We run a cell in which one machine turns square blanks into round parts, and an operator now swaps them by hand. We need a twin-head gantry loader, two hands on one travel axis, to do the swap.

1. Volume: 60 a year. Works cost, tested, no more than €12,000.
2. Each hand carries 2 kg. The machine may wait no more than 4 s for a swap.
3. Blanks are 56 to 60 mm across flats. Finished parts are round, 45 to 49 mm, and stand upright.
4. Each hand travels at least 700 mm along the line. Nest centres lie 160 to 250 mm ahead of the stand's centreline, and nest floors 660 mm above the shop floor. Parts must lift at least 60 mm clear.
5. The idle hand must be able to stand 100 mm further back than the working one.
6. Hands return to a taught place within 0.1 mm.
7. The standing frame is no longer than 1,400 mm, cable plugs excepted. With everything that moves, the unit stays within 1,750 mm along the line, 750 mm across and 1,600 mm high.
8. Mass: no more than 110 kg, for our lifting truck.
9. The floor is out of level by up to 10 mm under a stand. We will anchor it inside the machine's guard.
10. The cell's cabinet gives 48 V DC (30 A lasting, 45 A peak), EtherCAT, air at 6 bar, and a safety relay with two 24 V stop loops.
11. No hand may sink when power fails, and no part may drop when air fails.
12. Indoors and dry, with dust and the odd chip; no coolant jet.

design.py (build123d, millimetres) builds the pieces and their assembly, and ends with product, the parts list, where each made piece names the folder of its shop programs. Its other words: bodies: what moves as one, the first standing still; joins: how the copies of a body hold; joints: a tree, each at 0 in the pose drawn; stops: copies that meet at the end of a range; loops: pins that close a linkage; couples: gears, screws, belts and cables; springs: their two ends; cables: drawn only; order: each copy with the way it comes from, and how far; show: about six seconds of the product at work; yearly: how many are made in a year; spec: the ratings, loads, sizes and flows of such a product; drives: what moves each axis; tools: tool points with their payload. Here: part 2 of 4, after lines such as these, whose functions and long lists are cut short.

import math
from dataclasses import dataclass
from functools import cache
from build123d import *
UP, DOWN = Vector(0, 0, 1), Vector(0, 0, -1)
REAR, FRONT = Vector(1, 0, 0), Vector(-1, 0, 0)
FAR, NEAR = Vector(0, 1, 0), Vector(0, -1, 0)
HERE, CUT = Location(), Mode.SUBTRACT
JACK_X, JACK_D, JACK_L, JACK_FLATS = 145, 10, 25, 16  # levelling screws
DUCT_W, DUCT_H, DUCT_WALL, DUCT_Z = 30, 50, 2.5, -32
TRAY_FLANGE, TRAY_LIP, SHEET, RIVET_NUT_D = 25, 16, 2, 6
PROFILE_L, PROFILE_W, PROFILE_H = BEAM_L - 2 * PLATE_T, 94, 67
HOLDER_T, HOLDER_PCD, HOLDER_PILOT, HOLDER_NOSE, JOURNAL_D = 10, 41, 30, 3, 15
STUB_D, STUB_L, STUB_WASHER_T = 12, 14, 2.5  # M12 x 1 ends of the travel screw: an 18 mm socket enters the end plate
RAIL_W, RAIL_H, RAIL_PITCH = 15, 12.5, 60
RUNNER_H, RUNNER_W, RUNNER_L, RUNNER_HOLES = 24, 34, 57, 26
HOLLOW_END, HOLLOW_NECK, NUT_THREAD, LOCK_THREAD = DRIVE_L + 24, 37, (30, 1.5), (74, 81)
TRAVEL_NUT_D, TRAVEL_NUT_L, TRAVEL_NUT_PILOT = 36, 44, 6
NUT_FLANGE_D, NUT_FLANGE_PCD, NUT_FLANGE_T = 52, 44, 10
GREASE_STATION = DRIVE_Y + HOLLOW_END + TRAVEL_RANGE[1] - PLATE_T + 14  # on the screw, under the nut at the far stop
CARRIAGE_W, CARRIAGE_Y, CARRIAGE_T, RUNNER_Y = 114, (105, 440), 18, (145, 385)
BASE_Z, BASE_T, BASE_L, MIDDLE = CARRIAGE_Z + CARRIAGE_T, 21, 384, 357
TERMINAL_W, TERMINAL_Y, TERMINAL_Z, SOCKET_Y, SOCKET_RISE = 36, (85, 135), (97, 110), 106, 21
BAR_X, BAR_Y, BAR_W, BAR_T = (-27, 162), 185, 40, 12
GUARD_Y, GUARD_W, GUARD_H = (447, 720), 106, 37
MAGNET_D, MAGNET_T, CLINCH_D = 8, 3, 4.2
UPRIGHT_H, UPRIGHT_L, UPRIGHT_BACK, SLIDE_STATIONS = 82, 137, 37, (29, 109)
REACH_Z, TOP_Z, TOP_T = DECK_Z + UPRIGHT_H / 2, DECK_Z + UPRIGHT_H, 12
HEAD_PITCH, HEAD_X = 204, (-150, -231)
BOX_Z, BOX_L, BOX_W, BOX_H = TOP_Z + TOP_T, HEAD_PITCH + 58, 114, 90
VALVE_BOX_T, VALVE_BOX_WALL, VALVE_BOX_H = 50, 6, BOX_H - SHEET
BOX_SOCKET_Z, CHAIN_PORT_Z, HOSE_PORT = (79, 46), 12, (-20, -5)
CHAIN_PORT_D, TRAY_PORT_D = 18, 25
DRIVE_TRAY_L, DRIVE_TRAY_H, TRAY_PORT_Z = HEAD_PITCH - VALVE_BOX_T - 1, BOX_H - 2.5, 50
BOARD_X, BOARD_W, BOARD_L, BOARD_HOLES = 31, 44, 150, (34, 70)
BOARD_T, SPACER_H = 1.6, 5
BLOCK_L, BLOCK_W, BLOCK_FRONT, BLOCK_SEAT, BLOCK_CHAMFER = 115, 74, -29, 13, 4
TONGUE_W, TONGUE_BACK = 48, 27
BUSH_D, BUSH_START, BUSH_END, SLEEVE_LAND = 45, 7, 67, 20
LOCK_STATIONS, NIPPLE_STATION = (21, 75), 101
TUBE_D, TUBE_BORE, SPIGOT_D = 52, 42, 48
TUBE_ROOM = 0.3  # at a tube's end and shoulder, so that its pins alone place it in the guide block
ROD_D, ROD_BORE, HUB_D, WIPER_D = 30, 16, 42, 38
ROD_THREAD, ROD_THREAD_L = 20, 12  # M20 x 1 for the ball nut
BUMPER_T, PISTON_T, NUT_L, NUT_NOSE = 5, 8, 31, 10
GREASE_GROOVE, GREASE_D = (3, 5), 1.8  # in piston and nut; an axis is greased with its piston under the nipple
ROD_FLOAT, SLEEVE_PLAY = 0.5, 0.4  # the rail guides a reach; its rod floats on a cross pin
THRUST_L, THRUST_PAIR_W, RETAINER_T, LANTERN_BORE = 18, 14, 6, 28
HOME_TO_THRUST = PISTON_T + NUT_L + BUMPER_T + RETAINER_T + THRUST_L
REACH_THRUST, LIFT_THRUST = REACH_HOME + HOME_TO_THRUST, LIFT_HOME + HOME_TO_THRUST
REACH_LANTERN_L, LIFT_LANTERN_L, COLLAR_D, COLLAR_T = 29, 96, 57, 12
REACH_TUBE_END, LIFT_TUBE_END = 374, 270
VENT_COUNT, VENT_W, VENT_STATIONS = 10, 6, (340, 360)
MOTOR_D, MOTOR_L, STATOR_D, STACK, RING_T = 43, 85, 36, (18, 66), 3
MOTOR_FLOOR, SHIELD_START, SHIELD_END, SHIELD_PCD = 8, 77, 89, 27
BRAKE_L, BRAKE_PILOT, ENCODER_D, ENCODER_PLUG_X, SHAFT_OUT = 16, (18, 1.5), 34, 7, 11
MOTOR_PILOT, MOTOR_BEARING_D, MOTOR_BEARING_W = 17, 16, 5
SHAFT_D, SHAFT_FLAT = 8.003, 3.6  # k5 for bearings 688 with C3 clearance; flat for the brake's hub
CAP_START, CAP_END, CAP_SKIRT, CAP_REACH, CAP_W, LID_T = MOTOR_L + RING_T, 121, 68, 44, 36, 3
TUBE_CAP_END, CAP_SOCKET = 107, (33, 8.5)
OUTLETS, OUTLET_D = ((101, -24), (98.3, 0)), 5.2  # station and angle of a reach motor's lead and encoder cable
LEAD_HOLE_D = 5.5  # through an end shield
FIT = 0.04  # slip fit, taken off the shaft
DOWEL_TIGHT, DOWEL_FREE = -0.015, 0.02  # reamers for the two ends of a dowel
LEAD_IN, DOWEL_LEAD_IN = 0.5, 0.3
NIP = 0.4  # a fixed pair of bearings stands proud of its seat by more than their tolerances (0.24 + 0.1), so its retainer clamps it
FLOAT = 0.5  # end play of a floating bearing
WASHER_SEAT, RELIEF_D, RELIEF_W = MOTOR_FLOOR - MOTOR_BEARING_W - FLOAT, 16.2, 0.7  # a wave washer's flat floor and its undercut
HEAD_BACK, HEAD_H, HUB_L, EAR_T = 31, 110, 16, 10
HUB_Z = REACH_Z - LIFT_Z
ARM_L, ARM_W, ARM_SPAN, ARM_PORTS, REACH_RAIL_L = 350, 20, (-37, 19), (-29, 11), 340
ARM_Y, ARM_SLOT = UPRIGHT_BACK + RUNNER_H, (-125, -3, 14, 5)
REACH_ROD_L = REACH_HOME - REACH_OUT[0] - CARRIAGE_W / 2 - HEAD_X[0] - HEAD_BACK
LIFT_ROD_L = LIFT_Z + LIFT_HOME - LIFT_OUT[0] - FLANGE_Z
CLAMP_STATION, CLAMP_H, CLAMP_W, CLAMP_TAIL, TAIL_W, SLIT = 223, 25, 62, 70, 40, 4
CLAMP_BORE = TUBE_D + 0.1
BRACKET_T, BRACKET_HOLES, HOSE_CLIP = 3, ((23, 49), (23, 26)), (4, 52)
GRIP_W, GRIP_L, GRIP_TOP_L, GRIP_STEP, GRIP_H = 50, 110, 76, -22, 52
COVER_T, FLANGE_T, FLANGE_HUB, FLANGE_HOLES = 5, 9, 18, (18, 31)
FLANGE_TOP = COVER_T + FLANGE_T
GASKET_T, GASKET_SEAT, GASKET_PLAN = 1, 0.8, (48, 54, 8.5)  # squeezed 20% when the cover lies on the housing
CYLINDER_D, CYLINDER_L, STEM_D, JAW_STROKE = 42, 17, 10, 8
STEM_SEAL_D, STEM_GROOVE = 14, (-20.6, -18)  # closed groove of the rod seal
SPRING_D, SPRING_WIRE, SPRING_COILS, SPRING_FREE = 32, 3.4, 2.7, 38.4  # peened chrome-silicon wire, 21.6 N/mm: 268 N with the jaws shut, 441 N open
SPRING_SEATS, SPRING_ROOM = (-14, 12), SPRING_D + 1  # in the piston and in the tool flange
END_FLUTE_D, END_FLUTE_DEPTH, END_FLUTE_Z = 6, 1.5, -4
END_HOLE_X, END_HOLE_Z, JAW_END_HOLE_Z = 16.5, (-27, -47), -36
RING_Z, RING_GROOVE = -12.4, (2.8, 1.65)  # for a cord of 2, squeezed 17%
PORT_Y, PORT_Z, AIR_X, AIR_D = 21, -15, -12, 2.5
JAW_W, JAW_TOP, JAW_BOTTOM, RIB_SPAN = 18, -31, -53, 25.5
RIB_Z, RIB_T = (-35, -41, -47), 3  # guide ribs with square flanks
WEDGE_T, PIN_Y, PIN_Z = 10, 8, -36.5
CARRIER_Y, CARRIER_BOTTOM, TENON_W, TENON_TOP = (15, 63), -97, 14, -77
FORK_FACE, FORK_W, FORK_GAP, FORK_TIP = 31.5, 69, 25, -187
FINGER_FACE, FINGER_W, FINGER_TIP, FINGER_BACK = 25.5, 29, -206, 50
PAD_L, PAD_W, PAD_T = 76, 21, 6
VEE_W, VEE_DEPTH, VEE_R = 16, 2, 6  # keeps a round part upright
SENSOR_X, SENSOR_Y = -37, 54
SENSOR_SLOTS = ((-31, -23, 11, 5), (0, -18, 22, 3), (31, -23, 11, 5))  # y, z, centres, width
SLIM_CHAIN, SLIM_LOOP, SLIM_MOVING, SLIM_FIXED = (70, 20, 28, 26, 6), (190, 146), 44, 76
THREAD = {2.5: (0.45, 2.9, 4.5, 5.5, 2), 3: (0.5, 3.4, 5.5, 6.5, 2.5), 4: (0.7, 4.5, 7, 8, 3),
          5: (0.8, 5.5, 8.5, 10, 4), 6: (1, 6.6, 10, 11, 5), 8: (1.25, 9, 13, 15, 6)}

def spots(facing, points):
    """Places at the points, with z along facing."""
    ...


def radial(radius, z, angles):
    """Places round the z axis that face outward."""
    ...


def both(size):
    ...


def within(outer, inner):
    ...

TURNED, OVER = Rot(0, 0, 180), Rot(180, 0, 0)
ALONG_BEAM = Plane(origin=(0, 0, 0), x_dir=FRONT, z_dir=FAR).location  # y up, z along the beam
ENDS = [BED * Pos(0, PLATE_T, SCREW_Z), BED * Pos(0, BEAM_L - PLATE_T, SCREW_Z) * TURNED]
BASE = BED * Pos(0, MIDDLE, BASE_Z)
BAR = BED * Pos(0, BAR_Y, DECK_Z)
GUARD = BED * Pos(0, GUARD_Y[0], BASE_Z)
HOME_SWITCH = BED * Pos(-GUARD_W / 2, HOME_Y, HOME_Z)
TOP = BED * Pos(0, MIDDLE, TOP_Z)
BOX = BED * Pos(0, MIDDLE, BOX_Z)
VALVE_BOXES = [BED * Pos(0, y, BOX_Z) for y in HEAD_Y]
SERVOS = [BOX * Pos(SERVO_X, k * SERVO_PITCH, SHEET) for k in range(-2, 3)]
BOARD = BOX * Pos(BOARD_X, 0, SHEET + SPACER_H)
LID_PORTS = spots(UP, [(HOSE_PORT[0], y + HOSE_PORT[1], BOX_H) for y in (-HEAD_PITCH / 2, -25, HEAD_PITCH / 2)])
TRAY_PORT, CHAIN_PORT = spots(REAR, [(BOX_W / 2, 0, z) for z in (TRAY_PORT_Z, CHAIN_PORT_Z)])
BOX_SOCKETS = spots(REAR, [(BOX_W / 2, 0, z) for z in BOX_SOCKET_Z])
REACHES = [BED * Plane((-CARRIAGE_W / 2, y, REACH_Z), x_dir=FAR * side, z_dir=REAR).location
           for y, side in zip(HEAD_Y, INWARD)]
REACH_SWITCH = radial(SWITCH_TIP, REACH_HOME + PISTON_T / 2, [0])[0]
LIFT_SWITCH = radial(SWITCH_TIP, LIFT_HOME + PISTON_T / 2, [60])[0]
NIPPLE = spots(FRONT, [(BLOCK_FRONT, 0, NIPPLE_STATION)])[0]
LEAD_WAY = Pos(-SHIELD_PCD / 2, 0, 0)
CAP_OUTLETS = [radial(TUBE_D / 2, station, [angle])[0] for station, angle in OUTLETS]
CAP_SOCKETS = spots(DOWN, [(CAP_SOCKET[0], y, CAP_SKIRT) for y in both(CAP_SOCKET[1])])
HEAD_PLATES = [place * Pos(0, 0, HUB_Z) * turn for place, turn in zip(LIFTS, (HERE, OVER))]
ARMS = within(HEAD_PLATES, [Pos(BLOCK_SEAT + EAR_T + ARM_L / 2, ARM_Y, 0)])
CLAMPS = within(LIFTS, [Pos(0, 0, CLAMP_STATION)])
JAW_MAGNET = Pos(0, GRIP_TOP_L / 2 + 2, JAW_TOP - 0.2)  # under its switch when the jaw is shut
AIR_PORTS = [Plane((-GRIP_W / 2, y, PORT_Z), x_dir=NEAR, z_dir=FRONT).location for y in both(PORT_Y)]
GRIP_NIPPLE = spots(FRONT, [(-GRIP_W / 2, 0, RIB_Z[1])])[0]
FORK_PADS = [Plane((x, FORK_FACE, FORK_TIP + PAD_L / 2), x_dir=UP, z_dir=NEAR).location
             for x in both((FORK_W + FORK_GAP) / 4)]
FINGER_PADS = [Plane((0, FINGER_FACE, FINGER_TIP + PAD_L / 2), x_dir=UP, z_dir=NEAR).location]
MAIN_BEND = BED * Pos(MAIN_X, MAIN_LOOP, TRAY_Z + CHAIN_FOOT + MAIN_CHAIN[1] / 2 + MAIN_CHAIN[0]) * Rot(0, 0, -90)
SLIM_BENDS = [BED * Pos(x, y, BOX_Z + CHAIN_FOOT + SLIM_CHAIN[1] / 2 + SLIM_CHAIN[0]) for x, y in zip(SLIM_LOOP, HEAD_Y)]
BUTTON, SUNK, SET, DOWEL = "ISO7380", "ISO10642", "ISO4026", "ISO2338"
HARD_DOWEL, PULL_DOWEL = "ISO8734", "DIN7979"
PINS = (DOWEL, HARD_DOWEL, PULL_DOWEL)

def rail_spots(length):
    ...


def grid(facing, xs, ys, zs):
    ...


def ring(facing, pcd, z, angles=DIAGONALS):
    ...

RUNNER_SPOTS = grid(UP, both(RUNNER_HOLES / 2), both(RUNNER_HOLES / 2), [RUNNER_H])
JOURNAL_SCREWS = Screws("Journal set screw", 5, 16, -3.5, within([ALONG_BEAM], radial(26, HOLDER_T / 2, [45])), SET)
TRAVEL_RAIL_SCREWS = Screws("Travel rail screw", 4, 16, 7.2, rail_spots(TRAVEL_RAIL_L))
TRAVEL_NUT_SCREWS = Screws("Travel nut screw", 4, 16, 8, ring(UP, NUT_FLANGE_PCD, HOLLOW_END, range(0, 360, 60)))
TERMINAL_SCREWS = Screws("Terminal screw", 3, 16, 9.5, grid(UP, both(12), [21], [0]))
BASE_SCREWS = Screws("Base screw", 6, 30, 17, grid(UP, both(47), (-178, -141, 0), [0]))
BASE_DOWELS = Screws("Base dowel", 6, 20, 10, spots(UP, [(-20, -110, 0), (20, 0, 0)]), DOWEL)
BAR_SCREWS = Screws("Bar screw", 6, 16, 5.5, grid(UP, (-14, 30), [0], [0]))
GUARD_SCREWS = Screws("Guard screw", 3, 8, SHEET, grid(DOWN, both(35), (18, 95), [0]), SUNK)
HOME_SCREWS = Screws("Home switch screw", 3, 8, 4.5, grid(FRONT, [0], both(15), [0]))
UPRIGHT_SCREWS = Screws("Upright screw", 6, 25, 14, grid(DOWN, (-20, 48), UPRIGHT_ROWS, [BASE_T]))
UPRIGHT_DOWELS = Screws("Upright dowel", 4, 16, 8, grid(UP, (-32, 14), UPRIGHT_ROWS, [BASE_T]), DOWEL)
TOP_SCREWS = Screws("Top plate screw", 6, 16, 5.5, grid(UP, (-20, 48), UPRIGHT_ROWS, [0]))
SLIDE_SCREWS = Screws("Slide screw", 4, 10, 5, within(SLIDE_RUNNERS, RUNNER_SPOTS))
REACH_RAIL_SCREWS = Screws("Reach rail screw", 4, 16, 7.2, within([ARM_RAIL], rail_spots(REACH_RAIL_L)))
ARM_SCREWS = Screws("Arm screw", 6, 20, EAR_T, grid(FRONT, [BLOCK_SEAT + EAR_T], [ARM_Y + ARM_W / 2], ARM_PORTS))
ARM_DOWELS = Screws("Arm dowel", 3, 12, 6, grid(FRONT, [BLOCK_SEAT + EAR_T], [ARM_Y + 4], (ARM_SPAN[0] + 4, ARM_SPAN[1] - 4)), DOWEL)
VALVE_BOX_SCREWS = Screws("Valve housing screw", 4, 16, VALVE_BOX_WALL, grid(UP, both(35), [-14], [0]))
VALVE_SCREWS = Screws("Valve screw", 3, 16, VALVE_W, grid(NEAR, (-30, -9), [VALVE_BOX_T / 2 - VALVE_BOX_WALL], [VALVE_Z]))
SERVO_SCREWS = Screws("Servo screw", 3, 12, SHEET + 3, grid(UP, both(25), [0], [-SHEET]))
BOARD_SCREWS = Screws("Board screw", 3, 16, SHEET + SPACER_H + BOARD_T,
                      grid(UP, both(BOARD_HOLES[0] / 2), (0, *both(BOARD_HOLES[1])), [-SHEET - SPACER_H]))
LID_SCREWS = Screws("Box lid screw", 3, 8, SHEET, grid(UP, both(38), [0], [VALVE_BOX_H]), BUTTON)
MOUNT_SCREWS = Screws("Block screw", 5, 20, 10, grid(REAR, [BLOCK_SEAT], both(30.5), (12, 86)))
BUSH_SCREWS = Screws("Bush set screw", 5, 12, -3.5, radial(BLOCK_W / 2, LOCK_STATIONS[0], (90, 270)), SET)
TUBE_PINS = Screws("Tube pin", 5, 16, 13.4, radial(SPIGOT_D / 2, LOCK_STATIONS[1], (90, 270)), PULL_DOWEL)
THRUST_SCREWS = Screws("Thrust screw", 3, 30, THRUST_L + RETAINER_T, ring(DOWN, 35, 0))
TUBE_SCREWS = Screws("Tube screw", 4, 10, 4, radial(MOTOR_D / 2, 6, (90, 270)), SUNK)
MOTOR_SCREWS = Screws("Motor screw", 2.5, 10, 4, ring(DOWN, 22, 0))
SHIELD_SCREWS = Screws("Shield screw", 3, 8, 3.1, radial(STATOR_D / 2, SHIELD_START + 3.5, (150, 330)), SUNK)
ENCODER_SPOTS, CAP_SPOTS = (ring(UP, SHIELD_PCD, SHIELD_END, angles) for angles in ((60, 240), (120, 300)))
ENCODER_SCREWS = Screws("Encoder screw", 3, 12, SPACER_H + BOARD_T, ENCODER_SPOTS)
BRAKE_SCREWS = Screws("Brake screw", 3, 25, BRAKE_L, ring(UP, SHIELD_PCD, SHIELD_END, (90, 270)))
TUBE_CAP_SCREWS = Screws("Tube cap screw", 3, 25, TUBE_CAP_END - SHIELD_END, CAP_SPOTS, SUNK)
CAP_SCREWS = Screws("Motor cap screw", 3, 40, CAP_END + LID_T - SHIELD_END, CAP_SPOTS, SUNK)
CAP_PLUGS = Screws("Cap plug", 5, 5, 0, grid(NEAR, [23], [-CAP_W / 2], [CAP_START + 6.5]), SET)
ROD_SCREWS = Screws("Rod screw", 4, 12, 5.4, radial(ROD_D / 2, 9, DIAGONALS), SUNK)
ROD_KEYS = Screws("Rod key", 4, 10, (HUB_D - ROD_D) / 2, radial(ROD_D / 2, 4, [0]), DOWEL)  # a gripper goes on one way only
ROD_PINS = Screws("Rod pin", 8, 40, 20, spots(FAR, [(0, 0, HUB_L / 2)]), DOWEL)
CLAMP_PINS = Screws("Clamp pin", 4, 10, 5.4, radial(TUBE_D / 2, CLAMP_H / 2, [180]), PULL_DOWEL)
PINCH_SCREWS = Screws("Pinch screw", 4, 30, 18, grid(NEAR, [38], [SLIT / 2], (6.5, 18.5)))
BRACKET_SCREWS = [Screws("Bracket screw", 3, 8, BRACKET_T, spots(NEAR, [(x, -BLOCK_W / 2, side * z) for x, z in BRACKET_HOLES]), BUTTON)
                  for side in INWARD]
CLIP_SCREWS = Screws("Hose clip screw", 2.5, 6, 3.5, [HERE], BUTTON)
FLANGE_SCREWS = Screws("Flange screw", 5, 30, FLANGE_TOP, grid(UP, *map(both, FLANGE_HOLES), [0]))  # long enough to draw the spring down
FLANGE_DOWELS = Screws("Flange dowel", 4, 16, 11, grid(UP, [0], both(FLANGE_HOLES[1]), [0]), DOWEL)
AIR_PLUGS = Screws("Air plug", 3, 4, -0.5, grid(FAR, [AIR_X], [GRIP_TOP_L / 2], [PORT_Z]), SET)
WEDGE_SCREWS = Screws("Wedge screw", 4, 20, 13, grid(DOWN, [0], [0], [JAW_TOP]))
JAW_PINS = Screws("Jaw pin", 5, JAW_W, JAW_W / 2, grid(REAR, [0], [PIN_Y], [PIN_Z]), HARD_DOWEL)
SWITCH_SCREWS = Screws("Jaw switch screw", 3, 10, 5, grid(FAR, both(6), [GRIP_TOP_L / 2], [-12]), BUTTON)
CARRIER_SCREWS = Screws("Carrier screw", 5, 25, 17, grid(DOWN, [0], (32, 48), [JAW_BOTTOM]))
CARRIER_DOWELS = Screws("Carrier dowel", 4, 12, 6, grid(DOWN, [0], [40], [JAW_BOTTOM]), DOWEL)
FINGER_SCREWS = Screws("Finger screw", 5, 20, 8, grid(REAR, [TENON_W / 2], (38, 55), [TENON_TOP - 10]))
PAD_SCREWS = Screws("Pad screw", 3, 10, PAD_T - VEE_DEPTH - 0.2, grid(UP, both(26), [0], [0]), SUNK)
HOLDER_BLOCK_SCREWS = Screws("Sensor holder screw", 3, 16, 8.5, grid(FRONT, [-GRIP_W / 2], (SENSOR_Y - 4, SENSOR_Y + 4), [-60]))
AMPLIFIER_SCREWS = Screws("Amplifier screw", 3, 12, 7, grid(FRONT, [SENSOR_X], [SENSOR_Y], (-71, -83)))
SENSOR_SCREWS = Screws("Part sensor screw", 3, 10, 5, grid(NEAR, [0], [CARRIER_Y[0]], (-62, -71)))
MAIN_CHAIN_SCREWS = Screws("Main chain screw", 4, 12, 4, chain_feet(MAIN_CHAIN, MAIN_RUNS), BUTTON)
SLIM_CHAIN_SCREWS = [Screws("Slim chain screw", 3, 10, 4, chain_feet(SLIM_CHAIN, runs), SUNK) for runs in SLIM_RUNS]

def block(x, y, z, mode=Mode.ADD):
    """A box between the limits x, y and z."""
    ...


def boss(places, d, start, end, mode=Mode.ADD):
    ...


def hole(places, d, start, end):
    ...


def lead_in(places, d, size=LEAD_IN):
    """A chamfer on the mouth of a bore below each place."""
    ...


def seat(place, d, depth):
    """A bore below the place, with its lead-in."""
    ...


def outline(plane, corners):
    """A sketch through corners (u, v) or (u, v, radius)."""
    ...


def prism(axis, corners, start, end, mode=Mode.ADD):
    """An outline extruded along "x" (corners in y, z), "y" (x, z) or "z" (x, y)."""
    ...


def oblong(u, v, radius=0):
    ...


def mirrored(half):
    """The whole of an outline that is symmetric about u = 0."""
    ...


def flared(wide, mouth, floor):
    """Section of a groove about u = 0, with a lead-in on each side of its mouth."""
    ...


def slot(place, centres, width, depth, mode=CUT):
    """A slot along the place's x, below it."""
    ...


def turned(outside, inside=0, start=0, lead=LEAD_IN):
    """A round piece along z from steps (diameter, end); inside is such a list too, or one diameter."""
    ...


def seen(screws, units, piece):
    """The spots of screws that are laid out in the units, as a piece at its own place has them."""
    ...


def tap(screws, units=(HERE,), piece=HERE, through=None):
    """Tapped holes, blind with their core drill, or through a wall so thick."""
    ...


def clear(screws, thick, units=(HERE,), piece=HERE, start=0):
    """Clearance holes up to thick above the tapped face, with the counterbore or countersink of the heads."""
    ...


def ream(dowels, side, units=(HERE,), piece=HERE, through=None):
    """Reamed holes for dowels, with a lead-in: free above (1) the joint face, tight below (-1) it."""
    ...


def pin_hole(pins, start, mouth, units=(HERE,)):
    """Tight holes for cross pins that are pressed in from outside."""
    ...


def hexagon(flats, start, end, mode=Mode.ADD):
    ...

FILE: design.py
def make_socket_mount():
    thick = TERMINAL_Z[1] - TERMINAL_Z[0]
    with BuildPart() as terminal:
        prism("z", oblong(both(TERMINAL_W / 2), [y - SOCKET_Y for y in TERMINAL_Y], 5.5), 0, thick)
        hole([HERE], 16, 0, thick)  # M16 x 1.5
        clear(TERMINAL_SCREWS, thick)
    return terminal.part


def make_base_plate():
    with BuildPart() as plate:
        block(both(CARRIAGE_W / 2), both(BASE_L / 2), (0, BASE_T))
        clear(BASE_SCREWS, BASE_T)
        clear(UPRIGHT_SCREWS, BASE_T)
        ream(BASE_DOWELS, 1)
        ream(UPRIGHT_DOWELS, -1)
        tap(BAR_SCREWS, [BAR], BASE)
        tap(GUARD_SCREWS, [GUARD], BASE)
    return plate.part


def make_chain_bar():
    with BuildPart() as bar:
        block(BAR_X, both(BAR_W / 2), (0, BAR_T))
        clear(BAR_SCREWS, BAR_T)
        hole(seen(BASE_SCREWS, [BASE], BAR), 12, BASE_T, BASE_T + 3)  # over a screw's head
        tap(MAIN_CHAIN_SCREWS, [MAIN_BEND], BAR, through=BAR_T)
    return bar.part


def channel(wide, high, t):
    """Section of a sheet bent to a U: the web lies on v = 0 and the legs reach to high."""
    inside = math.copysign(t, high)
    half = [(wide / 2, 0, 2 * t), (wide / 2, high), (wide / 2 - t, high), (wide / 2 - t, inside, t)]
    return mirrored(half)


def make_screw_guard():  # aluminium, which lets the home magnet's field through
    with BuildPart() as guard:
        prism("y", channel(GUARD_W, -GUARD_H, SHEET), 0, GUARD_Y[1] - GUARD_Y[0])
        clear(GUARD_SCREWS, SHEET)
        hole(seen(HOME_SCREWS, [HOME_SWITCH], GUARD), CLINCH_D, -SHEET, 0)
    return guard.part


def make_upright():
    back, cheek = TONGUE_BACK + 0.5, (UPRIGHT_H - TONGUE_W) / 2
    with BuildPart() as upright:
        block((BLOCK_SEAT, UPRIGHT_BACK), both(UPRIGHT_H / 2), (0, UPRIGHT_L))
        prism("z", [(x, y) for y, x in flared(TONGUE_W, BLOCK_SEAT, back)], 0, UPRIGHT_L, CUT)
        clear(MOUNT_SCREWS, UPRIGHT_BACK - BLOCK_SEAT)
        clear(SLIDE_SCREWS, UPRIGHT_BACK - back)
        for place in REACHES:  # alike on both edges, so that it serves either side
            tap(UPRIGHT_SCREWS, [BASE], place, through=cheek)
            ream(UPRIGHT_DOWELS, 1, [BASE], place)
    return upright.part


def make_top_plate():
    front, rear, ear, end = -BOX_W / 2, 70, SLIM_FIXED + 18, BOX_L / 2
    ears = [(x, y + side * 16, radius) for y in both(HEAD_PITCH / 2)
            for x, side, radius in ((rear, -1, 9), (ear, -1, 3), (ear, 1, 3), (rear, 1, 9))]
    with BuildPart() as plate:
        prism("z", [(front, -end), (rear, -end), *ears, (rear, end), (front, end)], 0, TOP_T)
        clear(TOP_SCREWS, TOP_T)
        tap(VALVE_BOX_SCREWS, VALVE_BOXES, TOP, through=TOP_T)
        tap(SERVO_SCREWS, SERVOS, TOP, through=TOP_T)
        tap(BOARD_SCREWS, [BOARD], TOP, through=TOP_T)
        for screws, place in zip(SLIM_CHAIN_SCREWS, SLIM_BENDS):
            tap(screws, [place], TOP, through=TOP_T)
    return plate.part


# ---------------------------------------------------------------- control box
def make_valve_housing():
    side, face, wall = BOX_W / 2, VALVE_BOX_T / 2, VALVE_BOX_WALL
    with BuildPart() as housing:
        block(both(side), both(face), (0, VALVE_BOX_H))
        prism("y", oblong(both(side - wall), (wall, VALVE_BOX_H - wall), 8.5), -face, face - wall, CUT)
        prism("y", oblong((16, 44), (14, 74), 8.5), face - wall, face, CUT)  # cable way
        hole(grid(FRONT, [-side], [-13], [25 + 12.5 * k for k in range(4)]), 7.5, -wall, 0)  # exhaust
        hole(BOX_SOCKETS, 12, -15, 0)  # M12 x 1
        hole(BOX_SOCKETS, 11, -17, -15)
        with Locations(BOX_SOCKETS[0] * Pos(0, 0, -17) * OVER):
            Cone(5.5, 0, 3.3, align=(Align.CENTER, Align.CENTER, Align.MIN), mode=CUT)  # the drill's point
        hole([CHAIN_PORT], CHAIN_PORT_D, -16, 0)
        clear(VALVE_BOX_SCREWS, wall)
        hole(VALVE_BOX_SCREWS.spots, 11, VALVE_BOX_H - wall, VALVE_BOX_H)  # for the driver
        hole([Pos(*HOSE_PORT)], 13, VALVE_BOX_H - wall, VALVE_BOX_H)  # under the lid's grommet
        tap(VALVE_SCREWS, through=wall)
        tap(LID_SCREWS, through=wall + 3)
    return housing.part


def make_drive_tray():
    with BuildPart() as tray:
        prism("y", channel(BOX_W, DRIVE_TRAY_H, SHEET), *both(DRIVE_TRAY_L / 2))
        clear(SERVO_SCREWS, SHEET, SERVOS, BOX)
        clear(BOARD_SCREWS, SHEET, [BOARD], BOX)
        hole([TRAY_PORT], TRAY_PORT_D, -SHEET, 0)
        hole(grid(REAR, [BOX_W / 2], range(-60, 61, 10), [75]), 5.5, -SHEET, 0)  # vents
    return tray.part


def make_box_lid():
    with BuildPart() as lid:
        prism("x", [(u, v + BOX_H, *rest) for u, v, *rest in channel(BOX_L, 0.5 - BOX_H, SHEET)], *both(BOX_W / 2))
        clear(LID_SCREWS, SHEET, VALVE_BOXES, BOX)
        hole(LID_PORTS, 9, -SHEET, 0)
    return lid.part


def make_power_board():
    with BuildPart() as board:
        block(both(BOARD_W / 2), both(BOARD_L / 2), (0, BOARD_T))
        hole(BOARD_SCREWS.spots, 3.2, 0, BOARD_SCREWS.grip)
    return board.part


# ---------------------------------------------------------------- rod actuators
def make_guide_block():
    side, tongue = BLOCK_W / 2, TONGUE_W / 2 - 0.05
    half = [(side - BLOCK_CHAMFER, BLOCK_FRONT), (side, BLOCK_FRONT + BLOCK_CHAMFER), (side, BLOCK_SEAT),
            (tongue, BLOCK_SEAT), (tongue, TONGUE_BACK - LEAD_IN), (tongue - LEAD_IN, TONGUE_BACK)]
    with BuildPart() as guide:
        prism("z", [(x, y) for y, x in mirrored(half)], 0, BLOCK_L)
        hole([HERE], ROD_D + 1, 0, BLOCK_L)
        seat(OVER, WIPER_D, 4)
        hole([HERE], BUSH_D, BUSH_START, BUSH_END)
        seat(Pos(0, 0, BLOCK_L), SPIGOT_D, BLOCK_L - BUSH_END)
        tap(MOUNT_SCREWS)
        tap(BUSH_SCREWS, through=16)
        pin_hole(TUBE_PINS, -1, (BLOCK_W - SPIGOT_D) / 2)
        hole([NIPPLE], 6, -7, 0)  # M6
    return guide.part


def actuator_tube(thrust, end, switch):
    """The tube with its pinned spigot, the seat for the coupling housing and its cross holes."""
    turned([(SPIGOT_D - FIT, BLOCK_L + TUBE_ROOM), (TUBE_D, end)], [(TUBE_BORE, thrust), (MOTOR_D, end)], start=BUSH_END + TUBE_ROOM)
    hole(TUBE_PINS.spots, TUBE_PINS.m + DOWEL_FREE, -5, 0)
    clear(TUBE_SCREWS, (TUBE_D - MOTOR_D) / 2, [Pos(0, 0, thrust)], start=-1)
    hole([NIPPLE], 3.5, -10, 0)  # grease way
    hole([switch], 8, -2, 6)  # M8 x 1


def make_lift_tube():
    with BuildPart() as tube:
        actuator_tube(LIFT_THRUST, LIFT_TUBE_END, LIFT_SWITCH)
        hole(within([Pos(0, 0, CLAMP_STATION)], CLAMP_PINS.spots), CLAMP_PINS.m + DOWEL_FREE, -7, 0)
    return tube.part


def make_reach_tube():
    with BuildPart() as tube:
        actuator_tube(REACH_THRUST, REACH_TUBE_END, REACH_SWITCH)
        for place in radial(TUBE_D / 2, sum(VENT_STATIONS) / 2, range(90, 450, 360 // VENT_COUNT)):
            slot(place, VENT_STATIONS[1] - VENT_STATIONS[0], VENT_W, 6)
    return tube.part


def make_bearing_housing():  # holds the 708 pair
    with BuildPart() as housing:
        turned([(TUBE_BORE - 0.5, 0), (LANTERN_BORE - FIT, 2)], [(22, THRUST_PAIR_W - THRUST_L), (18, 2)], start=NIP - THRUST_L)
        clear(THRUST_SCREWS, THRUST_L)
    return housing.part


def make_bearing_retainer():
    with BuildPart() as retainer:
        turned([(TUBE_BORE - 0.5, RETAINER_T)], 16, lead=0.3)
        clear(THRUST_SCREWS, THRUST_SCREWS.grip, piece=Pos(0, 0, -THRUST_SCREWS.grip))
    return retainer.part


def make_bearing_spacer():
    with BuildPart() as spacer:
        turned([(12, 6)], 8.1, lead=0.3)
    return spacer.part


def coupling_housing(length, outside):
    turned(outside, [(LANTERN_BORE, length - MOTOR_SCREWS.grip), (MOTOR_PILOT, length)])
    clear(MOTOR_SCREWS, MOTOR_SCREWS.grip, [Pos(0, 0, length)])
    tap(THRUST_SCREWS)
    tap(TUBE_SCREWS, through=9)
    hole(radial(MOTOR_D / 2, length - 17, [0]), 8.5, -9, 0)  # for the coupling's key


def make_reach_coupling_housing():
    with BuildPart() as housing:
        coupling_housing(REACH_LANTERN_L, [(MOTOR_D - FIT, REACH_LANTERN_L)])
    return housing.part


def make_lift_coupling_housing():
    spigot = LIFT_TUBE_END - LIFT_THRUST
    with BuildPart() as housing:
        coupling_housing(LIFT_LANTERN_L, [(MOTOR_D - FIT, spigot), (COLLAR_D, spigot + COLLAR_T), (MOTOR_D - FIT, LIFT_LANTERN_L)])
    return housing.part


def make_motor_housing():
    with BuildPart() as housing:
        turned([(MOTOR_PILOT - FIT, 0), (MOTOR_D - 0.1, MOTOR_L)], [(12, MOTOR_FLOOR), (STATOR_D - 2, STACK[0]), (STATOR_D, MOTOR_L)], start=-1.5)
        seat(Pos(0, 0, MOTOR_FLOOR), MOTOR_BEARING_D, MOTOR_BEARING_W + FLOAT)  # 688, H7, floating on a wave washer
        hole([HERE], RELIEF_D, WASHER_SEAT, WASHER_SEAT + RELIEF_W)
        tap(MOTOR_SCREWS, through=MOTOR_FLOOR)
        clear(SHIELD_SCREWS, (MOTOR_D - STATOR_D) / 2, start=-1)
    return housing.part


def make_end_shield():
    with BuildPart() as shield:
        turned([(STATOR_D - FIT, MOTOR_L), (MOTOR_D - 0.1, CAP_START), (STATOR_D - FIT, SHIELD_END)],
               [(MOTOR_BEARING_D + 0.02, SHIELD_START + MOTOR_BEARING_W),  # the 688 slides in and is bonded
                (12, SHIELD_END - BRAKE_PILOT[1] - 0.5), (BRAKE_PILOT[0], SHIELD_END)], start=SHIELD_START, lead=0.3)
        tap(SHIELD_SCREWS)
        for screws in (ENCODER_SCREWS, BRAKE_SCREWS, CAP_SCREWS):
            tap(screws, through=SHIELD_END - SHIELD_START)
        hole([LEAD_WAY], LEAD_HOLE_D, SHIELD_START, SHIELD_END)
    return shield.part


def make_motor_shaft(brake=0):
    end = SHIELD_END + brake + 1.5
    with BuildPart() as shaft:
        turned([(SHAFT_D, MOTOR_FLOOR), (10, SHIELD_START), (SHAFT_D, end)], [(0, end - 1.5), (6.1, end)], start=-SHAFT_OUT, lead=0.3)
        if brake:
            block(both(4), (SHAFT_FLAT, 5), (SHIELD_END, end), CUT)
    return shaft.part


def make_brake_motor_shaft():
    return make_motor_shaft(BRAKE_L)


def make_encoder_board():
    with BuildPart() as board:
        boss([HERE], ENCODER_D, 0, BOARD_T)
        hole(ENCODER_SPOTS + CAP_SPOTS, 3.2, -SHIELD_END, 0)
        hole([LEAD_WAY], 4.3, 0, BOARD_T)
    return board.part


def make_guide_piston():  # leads the grease from the nipple to the ball nut
    land = TUBE_BORE - 0.3
    with BuildPart() as piston:
        turned([(land, GREASE_GROOVE[0]), (land - 2, GREASE_GROOVE[1]), (land, PISTON_T)], ROD_THREAD + 0.1)
        hole(radial(land / 2, PISTON_T / 2, (0, 180)), GREASE_D, -12, 0)
    return piston.part


def make_reach_rod():
    root = REACH_ROD_L - ROD_THREAD_L
    with BuildPart() as rod:
        turned([(ROD_D - FIT, REACH_ROD_L)], [(ROD_BORE, root - 3), (ROD_THREAD - 1, root), (ROD_THREAD, REACH_ROD_L)])
        hole(ROD_PINS.spots, ROD_PINS.m + DOWEL_FREE, *both(ROD_D / 2))
    return rod.part


def make_rod_sleeve():
    groove, length = LOCK_STATIONS[0] - BUSH_START, BUSH_END - BUSH_START
    with BuildPart() as sleeve:
        turned([(BUSH_D - FIT, groove - 2.6), (BUSH_D - 2, groove + 2.6), (BUSH_D - FIT, length)],
               [(ROD_D + SLEEVE_PLAY, SLEEVE_LAND), (TUBE_BORE, length)], lead=0.3)
    return sleeve.part


def make_tube_cap():
    shoulder = REACH_TUBE_END - REACH_THRUST - REACH_LANTERN_L + 0.2
    with BuildPart() as cap:
        turned([(MOTOR_D - 0.1, shoulder), (TUBE_D, TUBE_CAP_END)], [(STATOR_D, TUBE_CAP_END - 3), (0, TUBE_CAP_END)], start=CAP_START)
        revolve(outline(Plane.XZ, [(TUBE_D / 2, TUBE_CAP_END - 2.5), (TUBE_D / 2, TUBE_CAP_END), (TUBE_D / 2 - 2.5, TUBE_CAP_END)]), Axis.Z, mode=CUT)
        clear(TUBE_CAP_SCREWS, TUBE_CAP_SCREWS.grip)
        hole(CAP_OUTLETS, OUTLET_D, -9, 0)
    return cap.part


def cap_plan(start, end):
    boss([HERE], MOTOR_D, start, end)
    prism("z", [(0, -CAP_W / 2), (CAP_REACH, -CAP_W / 2, 2), (CAP_REACH, CAP_W / 2, 2), (0, CAP_W / 2)], start, end)


def cap_waist(piece):
    """The two edges where the round of the cap meets its terminal box."""
    return piece.edges().filter_by(Axis.Z).filter_by(lambda edge: 5 < edge.center().X < 15)


def make_motor_cap():
    with BuildPart() as cap:
        cap_plan(CAP_START, CAP_END)
        fillet(cap_waist(cap), 9)
        prism("z", [(15, -CAP_W / 2), (CAP_REACH, -CAP_W / 2, 2), (CAP_REACH, CAP_W / 2, 2), (15, CAP_W / 2)], CAP_SKIRT, CAP_START)
        hole([HERE], MOTOR_D + 0.6, CAP_SKIRT, CAP_START)
        hole([HERE], STATOR_D, CAP_START, CAP_END)
        prism("z", oblong((0, CAP_REACH - 3), both(CAP_W / 2 - 3), 5.5), CAP_START + 3, CAP_END, CUT)  # wiring room
        hole(CAP_SOCKETS, 12, -10, 0)  # M12 x 1
        hole(CAP_SOCKETS, 11, CAP_SKIRT - CAP_START - 3, -10)
        tap(CAP_PLUGS, through=4)
    return cap.part


def make_cap_lid():
    with BuildPart() as lid:
        cap_plan(0, LID_T)
        fillet(cap_waist(lid), 9)
        clear(CAP_SCREWS, CAP_SCREWS.grip, piece=Pos(0, 0, CAP_END))
    return lid.part


# ---------------------------------------------------------------- heads
def make_head_plate():
    """Joins a lift to its reach rod and guide arm; the far head has it upside down."""
    hub = Plane((HEAD_BACK, 0, 0), x_dir=FAR, z_dir=REAR).location
    with BuildPart() as plate:
        block((BLOCK_SEAT, HEAD_BACK), both(BLOCK_W / 2), both(HEAD_H / 2))
        block((BLOCK_SEAT, BLOCK_SEAT + EAR_T), (0, ARM_Y + ARM_W), ARM_SPAN)
        fillet(plate.edges().filter_by(Axis.X).filter_by(
            lambda edge: abs(edge.center().Y - BLOCK_W / 2) < 0.1 and edge.length < EAR_T + 1), 9)
        prism("z", [(x, y) for y, x in flared(TONGUE_W, BLOCK_SEAT, TONGUE_BACK + 0.5)], *both(HEAD_H / 2), CUT)
        boss([hub], HUB_D, 0, HUB_L)
        seat(hub * Pos(0, 0, HUB_L), ROD_D + 2 * ROD_FLOAT, HUB_L + ROD_FLOAT)
        for side in (HERE, TURNED):
            pin_hole(ROD_PINS, 0, HUB_D / 2, [hub * side])
        clear(MOUNT_SCREWS, HEAD_BACK - BLOCK_SEAT, piece=Pos(0, 0, HUB_Z))
        clear(ARM_SCREWS, EAR_T)
        ream(ARM_DOWELS, 1, through=EAR_T)
        for screws in BRACKET_SCREWS:
            tap(screws, through=(BLOCK_W - TONGUE_W) / 2)
    return plate.part


def arm_section():
    """Outline and void of the guide arm; the rail lies on the face u = 0."""
    low, high = ARM_SPAN
    grooves = [corner for z in (-29, -21, -13, 13)
               for corner in ((ARM_W, z - 1.5), (ARM_W - 1, z - 1.5), (ARM_W - 1, z + 1.5), (ARM_W, z + 1.5))]
    void = [(17, 5, 1), (12, 5, 1), (12, -5, 1), (4, -5, 1), (4, -23, 1), (17, -23, 1)]
    return [(0, low, 1), (ARM_W, low, 1), *grooves, (ARM_W, high, 1), (0, high, 1)], [void]


def make_guide_arm():
    outside, voids = arm_section()
    along, high, length, width = ARM_SLOT
    with BuildPart() as arm:
        prism("x", outside, *both(ARM_L / 2))
        prism("x", voids[0], *both(ARM_L / 2), CUT)
        tap(REACH_RAIL_SCREWS, through=12)
        tap(ARM_SCREWS, HEAD_PLATES[:1], ARMS[0])
        ream(ARM_DOWELS, -1, HEAD_PLATES[:1], ARMS[0])
        slot(Plane((along, ARM_W, high), x_dir=REAR, z_dir=FAR).location, length - width, width, 3)
    return arm.part


def make_tube_clamp():
    side, tail = CLAMP_W / 2, TAIL_W / 2
    half = [(side, -side, 6), (side, 14, 20), (tail, 29, 9), (tail, CLAMP_TAIL, 1)]
    with BuildPart() as clamp:
        prism("z", [(x, y, radius) for y, x, radius in mirrored(half)], 0, CLAMP_H)
        seat(Pos(0, 0, CLAMP_H), CLAMP_BORE, CLAMP_H)
        pin_hole(CLAMP_PINS, -1, (CLAMP_W - TUBE_D) / 2)  # sets its height and the line of the chain
        block((0, CLAMP_TAIL), both(SLIT / 2), (0, CLAMP_H), CUT)
        clear(PINCH_SCREWS, tail + SLIT / 2)
        tap(PINCH_SCREWS, through=tail)
        tap(SLIM_CHAIN_SCREWS[0], SLIM_BENDS[:1], CLAMPS[0])
    return clamp.part


def make_hose_bracket():
    with BuildPart() as bracket:
        prism("z", [(-10, 44, 1), (9, 44, 4), (17, 35, 4), (17, 21, 1), (32, 21, 1), (32, 56, 1), (25, 62, 1), (-10, 62, 1)], 0, BRACKET_T)
        hole([Pos(*point) for point in BRACKET_HOLES], THREAD[3][1], 0, BRACKET_T)
        hole([Pos(*HOSE_CLIP)], CLIP_SCREWS.m, 0, BRACKET_T)
    return bracket.part


# ---------------------------------------------------------------- grippers
def gripper_plan(start, end):
    prism("z", oblong(both(GRIP_W / 2), both(GRIP_TOP_L / 2), 2), start, end)


def make_tool_flange():
    with BuildPart() as flange:
        gripper_plan(FLANGE_TOP - FLANGE_T, FLANGE_TOP)
        boss([HERE], HUB_D, FLANGE_TOP, FLANGE_TOP + FLANGE_HUB)
        seat(Pos(0, 0, FLANGE_TOP + FLANGE_HUB), ROD_D, FLANGE_HUB)
        clear(ROD_SCREWS, (HUB_D - ROD_D) / 2, [Pos(0, 0, FLANGE_TOP)], start=-1)
        clear(FLANGE_SCREWS, FLANGE_TOP)
        ream(FLANGE_DOWELS, 1, [Pos(0, 0, COVER_T)], through=FLANGE_T)
        pin_hole(ROD_KEYS, -1, ROD_KEYS.grip, [Pos(0, 0, FLANGE_TOP)])
        prism("z", gasket_plan(), COVER_T, COVER_T + GASKET_SEAT, CUT)
        seat(Pos(0, 0, COVER_T + GASKET_SEAT) * OVER, SPRING_ROOM, SPRING_SEATS[1] - COVER_T - GASKET_SEAT)
    return flange.part


def make_cylinder_cover():
    with BuildPart() as cover:
        gripper_plan(0, COVER_T)
        hole([HERE], SPRING_ROOM, 0, COVER_T)
        clear(FLANGE_SCREWS, COVER_T)
        for y in both(GRIP_TOP_L / 2):  # notches round the dowels
            slot(Plane((0, y, COVER_T), x_dir=FAR, z_dir=UP).location, GRIP_TOP_L - 2 * FLANGE_HOLES[1], 5.5, COVER_T)
    return cover.part


def gasket_plan(play=0):
    wide, long, radius = GASKET_PLAN
    return oblong(both(wide / 2 - play), both(long / 2 - play), radius - play)


def make_cylinder_gasket():
    with BuildPart() as gasket:
        prism("z", gasket_plan(0.3), 0, GASKET_T)
        hole([HERE], CYLINDER_D, 0, GASKET_T)
    return gasket.part

def make_gripper_housing(seal_groove=True):
    side, end, riser = GRIP_W / 2, GRIP_L / 2, Pos(AIR_X, -PORT_Y, 0)
    with BuildPart() as housing:
        gripper_plan(GRIP_STEP, 0)
        prism("z", mirrored([(side - 5, -end), (side, 11 - end), (side, end - 11), (side - 5, end)]), -GRIP_H, GRIP_STEP)
        prism("z", gasket_plan(), -GASKET_SEAT, 0, CUT)
        seat(Pos(0, 0, -GASKET_SEAT), CYLINDER_D, CYLINDER_L - GASKET_SEAT)
        hole([HERE], STEM_D + 0.1, JAW_TOP, 0)
        lead_in([Pos(0, 0, -CYLINDER_L)], STEM_D + 0.1, DOWEL_LEAD_IN)
        if seal_groove:
            hole([HERE], STEM_SEAL_D, *STEM_GROOVE)
        block(both(JAW_W / 2 + 0.05), both(end), (-GRIP_H, JAW_TOP + 0.2), CUT)
        for z in RIB_Z:
            block(both(RIB_SPAN / 2 + 0.25), both(end), (z - RIB_T / 2, z + RIB_T / 2), CUT)
        mouth = housing.faces().sort_by(Axis.Y)[-1].edges()  # the jaws go in from this end
        chamfer(mouth.filter_by(lambda edge: abs(edge.center().X) < RIB_SPAN / 2 + 1 and edge.center().Z < JAW_TOP + 1), LEAD_IN)
        prism("z", oblong(both(WEDGE_T / 2 + 1), both(28), 5.5), JAW_TOP, JAW_TOP + JAW_STROKE + 0.5, CUT)
        hole(AIR_PORTS, 5, -6, 0)  # M5 ports
        hole(AIR_PORTS, 4.2, -8, -6)
        hole(AIR_PORTS, AIR_D, -side - AIR_X - 0.5, -8)
        hole([riser], AIR_D, PORT_Z, 0)  # to the room over the piston
        slot(riser * Rot(0, 0, 60) * Pos(2.5, 0, 0), 5, 3, GASKET_SEAT + 2)
        hole(AIR_PLUGS.spots, AIR_D, -28, 0)  # to the room under it
        hole(AIR_PLUGS.spots, AIR_PLUGS.m, -6, 0)
        for y, z, centres, width in SENSOR_SLOTS:
            slot(Plane((-side, y, z), x_dir=UP, z_dir=FRONT).location, centres, width, 2)
        hole([GRIP_NIPPLE], 4, -5, 0)  # M4
        hole([GRIP_NIPPLE], 3.3, -7, -5)
        hole([GRIP_NIPPLE], AIR_D, -side, -7)  # grease way to the ribs and the wedge
        hole(grid(UP, [0], both((GRIP_TOP_L + END_FLUTE_D) / 2 - END_FLUTE_DEPTH), [0]), END_FLUTE_D, END_FLUTE_Z, 0)
        hole(within([HERE, TURNED], grid(FAR, both(END_HOLE_X), [end], END_HOLE_Z)), 3.3, -5, 0)
        tap(FLANGE_SCREWS)
        ream(FLANGE_DOWELS, -1)
        tap(SWITCH_SCREWS, (HERE, TURNED))
    return housing.part


def make_gripper_piston():  # its boss stops on the floor, and the rim round its spring on the cover
    floor, land, (wide, deep) = -CYLINDER_L, CYLINDER_D - 0.1, RING_GROOVE
    low, high = RING_Z - wide / 2, RING_Z + wide / 2
    with BuildPart() as piston:
        turned([(STEM_D, floor), (20, floor + 0.5), (37, floor + 1.5), (land, low), (CYLINDER_D - 2 * deep, high), (land, high + 1.2),
                (39, -JAW_STROKE)], [(0, SPRING_SEATS[0]), (SPRING_ROOM, -JAW_STROKE)], start=JAW_TOP, lead=0.3)
        tap(WEDGE_SCREWS)
    return piston.part


def make_closing_spring():  # keeps the grip when the air fails
    with BuildPart() as spring:
        turned([(SPRING_D, SPRING_SEATS[1] - SPRING_SEATS[0])], SPRING_D - 2 * SPRING_WIRE, lead=0)
    return spring.part


def make_wedge():
    notch, low = JAW_TOP - WEDGE_SCREWS.grip, JAW_TOP - 20
    with BuildPart() as wedge:
        prism("x", mirrored([(14, JAW_TOP), (22, JAW_TOP - 8), (22, low), (7, low), (7, notch, 3.2)]), *both(WEDGE_T / 2))
        for side in both(1):
            middle = (WEDGE_T / 2, side * (PIN_Y + JAW_STROKE / 2), PIN_Z - JAW_STROKE / 2)
            slot(Plane(middle, x_dir=(0, side, -1), z_dir=REAR).location, 12, JAW_PINS.m + 0.2, WEDGE_T)
        clear(WEDGE_SCREWS, WEDGE_SCREWS.grip)
    return wedge.part


def make_base_jaw():
    span = (2.5, GRIP_L / 2)
    with BuildPart() as jaw:
        block(both(JAW_W / 2), span, (JAW_BOTTOM, JAW_TOP))
        past_pin = mirrored([(JAW_W / 2, span[0]), (JAW_W / 2, PIN_Y + 7, 3.2), (RIB_SPAN / 2, PIN_Y + 7), (RIB_SPAN / 2, span[1])])
        for z in RIB_Z:
            prism("z", past_pin if z == RIB_Z[0] else oblong(both(RIB_SPAN / 2), span), z - RIB_T / 2 + 0.05, z + RIB_T / 2 - 0.05)
        prism("z", oblong(both(WEDGE_T / 2 + 0.15), (-10, 26), 3.2), JAW_BOTTOM, JAW_TOP, CUT)  # fork
        hole(JAW_PINS.spots, JAW_PINS.m + DOWEL_TIGHT, *both(JAW_W / 2))
        hole(spots(FAR, [(0, span[1], JAW_END_HOLE_Z)]), 5.5, -3, 0)
        hole([JAW_MAGNET], MAGNET_D + 0.1, -MAGNET_T, 1)
        hole([JAW_MAGNET], 3.4, -MAGNET_T - 1, 0)  # takes the spare glue
        tap(CARRIER_SCREWS)
        ream(CARRIER_DOWELS, -1)
    return jaw.part


def make_jaw_carrier():
    with BuildPart() as carrier:
        block(both(GRIP_W / 2), CARRIER_Y, (CARRIER_BOTTOM, JAW_BOTTOM))
        block((-GRIP_W / 2, -17), CARRIER_Y, (CARRIER_BOTTOM, JAW_BOTTOM - 15), CUT)
        prism("y", flared(TENON_W, CARRIER_BOTTOM, TENON_TOP), *CARRIER_Y, CUT)
        clear(CARRIER_SCREWS, JAW_BOTTOM - TENON_TOP)
        ream(CARRIER_DOWELS, 1)
        clear(FINGER_SCREWS, (GRIP_W - TENON_W) / 2)
        tap(HOLDER_BLOCK_SCREWS)
        tap(SENSOR_SCREWS)
    return carrier.part


def finger(face, wide, tip, pads):
    """A finger with its tenon, a head that tapers to the prong, and the seats of its pads."""
    back, head, tenon, top = CARRIER_Y[1], CARRIER_BOTTOM, TENON_W / 2 - 0.02, TENON_TOP - 0.5
    prism("x", [(face, head), (face, tip), (FINGER_BACK, tip), (FINGER_BACK, head - 23, 11), (back, head - 10), (back, head)], *both(wide / 2))
    prism("y", mirrored([(tenon, head), (tenon, top - LEAD_IN), (tenon - LEAD_IN, top)]), face, back)
    tap(FINGER_SCREWS, through=TENON_W)
    tap(PAD_SCREWS, pads)


def make_fork_finger():
    with BuildPart() as fork:
        finger(FORK_FACE, FORK_W, FORK_TIP, FORK_PADS)
        prism("y", oblong(both(FORK_GAP / 2), (FORK_TIP - 10, CARRIER_BOTTOM - 15), 5.5), FORK_FACE, CARRIER_Y[1], CUT)
    return fork.part


def make_plain_finger():
    with BuildPart() as plain:
        finger(FINGER_FACE, FINGER_W, FINGER_TIP, FINGER_PADS)
    return plain.part


def make_finger_pad(vee=True):
    with BuildPart() as pad:
        block(both(PAD_L / 2), both(PAD_W / 2), (0, PAD_T))
        if vee:
            prism("x", [(-VEE_W / 2, PAD_T), (0, PAD_T - VEE_DEPTH, VEE_R), (VEE_W / 2, PAD_T)], *both(PAD_L / 2), CUT)
        clear(PAD_SCREWS, PAD_T)
    return pad.part


def make_sensor_holder():
    thick = -GRIP_W / 2 - SENSOR_X
    with BuildPart() as holder:
        block((SENSOR_X, -GRIP_W / 2), (SENSOR_Y - 9, SENSOR_Y + 9), (CARRIER_BOTTOM + 1, JAW_BOTTOM))
        clear(HOLDER_BLOCK_SCREWS, thick)
        tap(AMPLIFIER_SCREWS, through=thick)
    return holder.part


# ---------------------------------------------------------------- bought parts
@cache
def make_fastener(kind, m, length):
    _, _, head, _, key = THREAD[m]
    with BuildPart() as screw:
        turned([(m, length if kind in PINS else 0)], start=0 if kind in PINS else -length, lead=0.1 * m if kind in (*PINS, SET) else 0)
        if kind == "ISO4762":
            boss([HERE], head, 0, m)
            hexagon(key, 0.45 * m, m, CUT)
        elif kind == BUTTON:
            revolve(outline(Plane.XZ, [(0, 0), (0.95 * m, 0), (0.95 * m, 0.1 * m), (0.75 * m, 0.35 * m), (0.42 * m, 0.55 * m), (0, 0.55 * m)]), Axis.Z)
            hexagon(0.62 * m, 0.15 * m, m, CUT)
        elif kind == SUNK:
            revolve(outline(Plane.XZ, [(0, 0), (1.12 * m, 0), (0, -1.12 * m)]), Axis.Z)
            hexagon(0.62 * m, -0.4 * m, 0, CUT)
        elif kind == SET:
            hexagon(m / 2, -0.39 * length, 0, CUT)
        elif kind == PULL_DOWEL:
            hole([HERE], m / 2, length - 1.2 * m, length)
    return screw.part


@cache
def make_ring(outside, inside, length):
    with BuildPart() as plain:
        turned([(outside, length)], inside, lead=0)
    return plain.part


def make_round(outside, inside=0, start=0, lead=0):
    with BuildPart() as piece:
        turned(outside, inside, start, lead)
    return piece.part


def make_stator(outside, bore, stack, heads=6):
    """Laminations with a winding head at each end."""
    with BuildPart() as stator:
        turned([(outside - 3, stack[0]), (outside - FIT, stack[1]), (outside - 3, stack[1] + heads)],
               [(bore + 2, stack[0]), (bore, stack[1]), (bore + 2, stack[1] + heads)], start=stack[0] - heads, lead=0)
    return stator.part


def make_thin_nut(m=8, flats=13):
    with BuildPart() as nut:
        hexagon(flats, 0, m / 2)
        hole([HERE], m, 0, m / 2)
    return nut.part


def make_jack_screw():
    with BuildPart() as screw:
        hexagon(JACK_FLATS, 0, 6.4)
        boss([HERE], JACK_D, -JACK_L, 0)
    return screw.part


def make_insert_nut():
    with BuildPart() as nut:
        hexagon(7, 0, 3.2)
        boss([HERE], 6.4, 3.2, 5)
        hole([HERE], 4, 0, 5)
    return nut.part


def make_rivet_nut():
    """As set, with its head flush and its bulge behind the duct's wall."""
    with BuildPart() as nut:
        turned([(RIVET_NUT_D, -4), (7.5, -DUCT_WALL), (RIVET_NUT_D, 0)], 4, start=-9, lead=0)
        with Locations((0, 0, -LEAD_IN / 2)):
            Cone(RIVET_NUT_D / 2, RIVET_NUT_D / 2 + LEAD_IN, LEAD_IN)
        hole([HERE], 4.6, -4, 0)
    return nut.part


def rail_section(play=0):
    side = RAIL_W / 2 + play
    return mirrored([(side, 0), (side, 5), (side - 1.5, 6.5), (side - 1.5, 8.5), (side, 10), (side, RAIL_H + play)])


def make_rail(length):
    with BuildPart() as rail:
        prism("y", rail_section(), *both(length / 2))
        hole(rail_spots(length), 4.5, 0, RAIL_H)
        hole(rail_spots(length), 7.5, TRAVEL_RAIL_SCREWS.grip, RAIL_H)
    return rail.part


def make_runner():
    with BuildPart() as runner:
        block(both(RUNNER_W / 2), both(20), (4.5, RUNNER_H))
        block(both(RUNNER_W / 2 - 0.5), both(RUNNER_L / 2), (5, RUNNER_H - 0.5))  # end caps with wipers
        prism("y", rail_section(0.05), *both(RUNNER_L / 2), CUT)
        hole(RUNNER_SPOTS, 4, -6.5, 0)
    return runner.part


def make_travel_screw():  # the far shoulder stands 1 clear of its holder, so that the far locknut draws the screw taut
    end = PROFILE_L + STUB_L
    with BuildPart() as screw:
        turned([(STUB_D, -1), (JOURNAL_D - FIT, HOLDER_T), (20, PROFILE_L - HOLDER_T - 1), (JOURNAL_D - FIT, PROFILE_L + 1),
                (STUB_D, end)], [(0, GREASE_STATION - 3), (3, end - 7), (6, end)], start=-STUB_L, lead=0.3)
        hole(radial(10, GREASE_STATION, [90]), GREASE_D, -10, 0)  # from the nipple in the far end to the nut
        with Locations(*within(seen(JOURNAL_SCREWS, ENDS, ENDS[0] * ALONG_BEAM), [Pos(0, 0, JOURNAL_SCREWS.grip - JOURNAL_SCREWS.length + 1)])):
            Box(7, 10, 2, mode=CUT)  # flats for the set screws
    return screw.part


def make_travel_nut():
    with BuildPart() as nut:
        turned([(TRAVEL_NUT_D - 0.02, 0), (NUT_FLANGE_D, TRAVEL_NUT_SCREWS.grip), (TRAVEL_NUT_D - 0.5, TRAVEL_NUT_L)], 20.1, start=-TRAVEL_NUT_PILOT)
        clear(TRAVEL_NUT_SCREWS, TRAVEL_NUT_SCREWS.grip, piece=Pos(0, 0, HOLLOW_END))
    return nut.part


def make_actuator_screw(stroke, lantern):
    with BuildPart() as screw:
        turned([(12, -THRUST_L), (8, 7), (6, lantern - SHAFT_OUT - 1)], start=-HOME_TO_THRUST - stroke - NUT_NOSE - 2, lead=0.3)
    return screw.part


def make_ball_nut():
    with BuildPart() as nut:
        turned([(ROD_THREAD, GREASE_GROOVE[0]), (ROD_THREAD - 1.5, GREASE_GROOVE[1]), (ROD_THREAD, PISTON_T), (26, PISTON_T + NUT_L)],
               12.1, start=-NUT_NOSE)
        hole(radial(ROD_THREAD / 2, PISTON_T / 2, [0]), GREASE_D, -5, 0)  # oil hole
        for side in both(1):  # spanner flats
            block((12 * side, 14 * side), both(8), (PISTON_T + 4, PISTON_T + 16), CUT)
    return nut.part


def make_spline_rod():
    with BuildPart() as rod:
        turned([(ROD_D - FIT, LIFT_ROD_L)], [(ROD_BORE, LIFT_ROD_L - ROD_THREAD_L), (ROD_THREAD, LIFT_ROD_L)])
        hole(ring(UP, ROD_D + 1, 0, range(0, 360, 90)), 4, 0, LIFT_ROD_L)  # ball grooves
        tap(ROD_SCREWS, through=8)
        slot(ROD_KEYS.spots[0] * Pos(-2, 0, 0), 6, ROD_KEYS.m + FIT, 4.5)  # keyway
    return rod.part


def make_spline_bush():
    length = BUSH_END - BUSH_START
    with BuildPart() as bush:
        turned([(BUSH_D - FIT, length)], ROD_D + FIT)
        boss(ring(UP, ROD_D + 1, 0, range(0, 360, 90)), 3.9, 4, length - 4)  # rows of balls
        hole(radial(BUSH_D / 2, LOCK_STATIONS[0] - BUSH_START, (90, 270)), 5.2, -1, 0)
    return bush.part
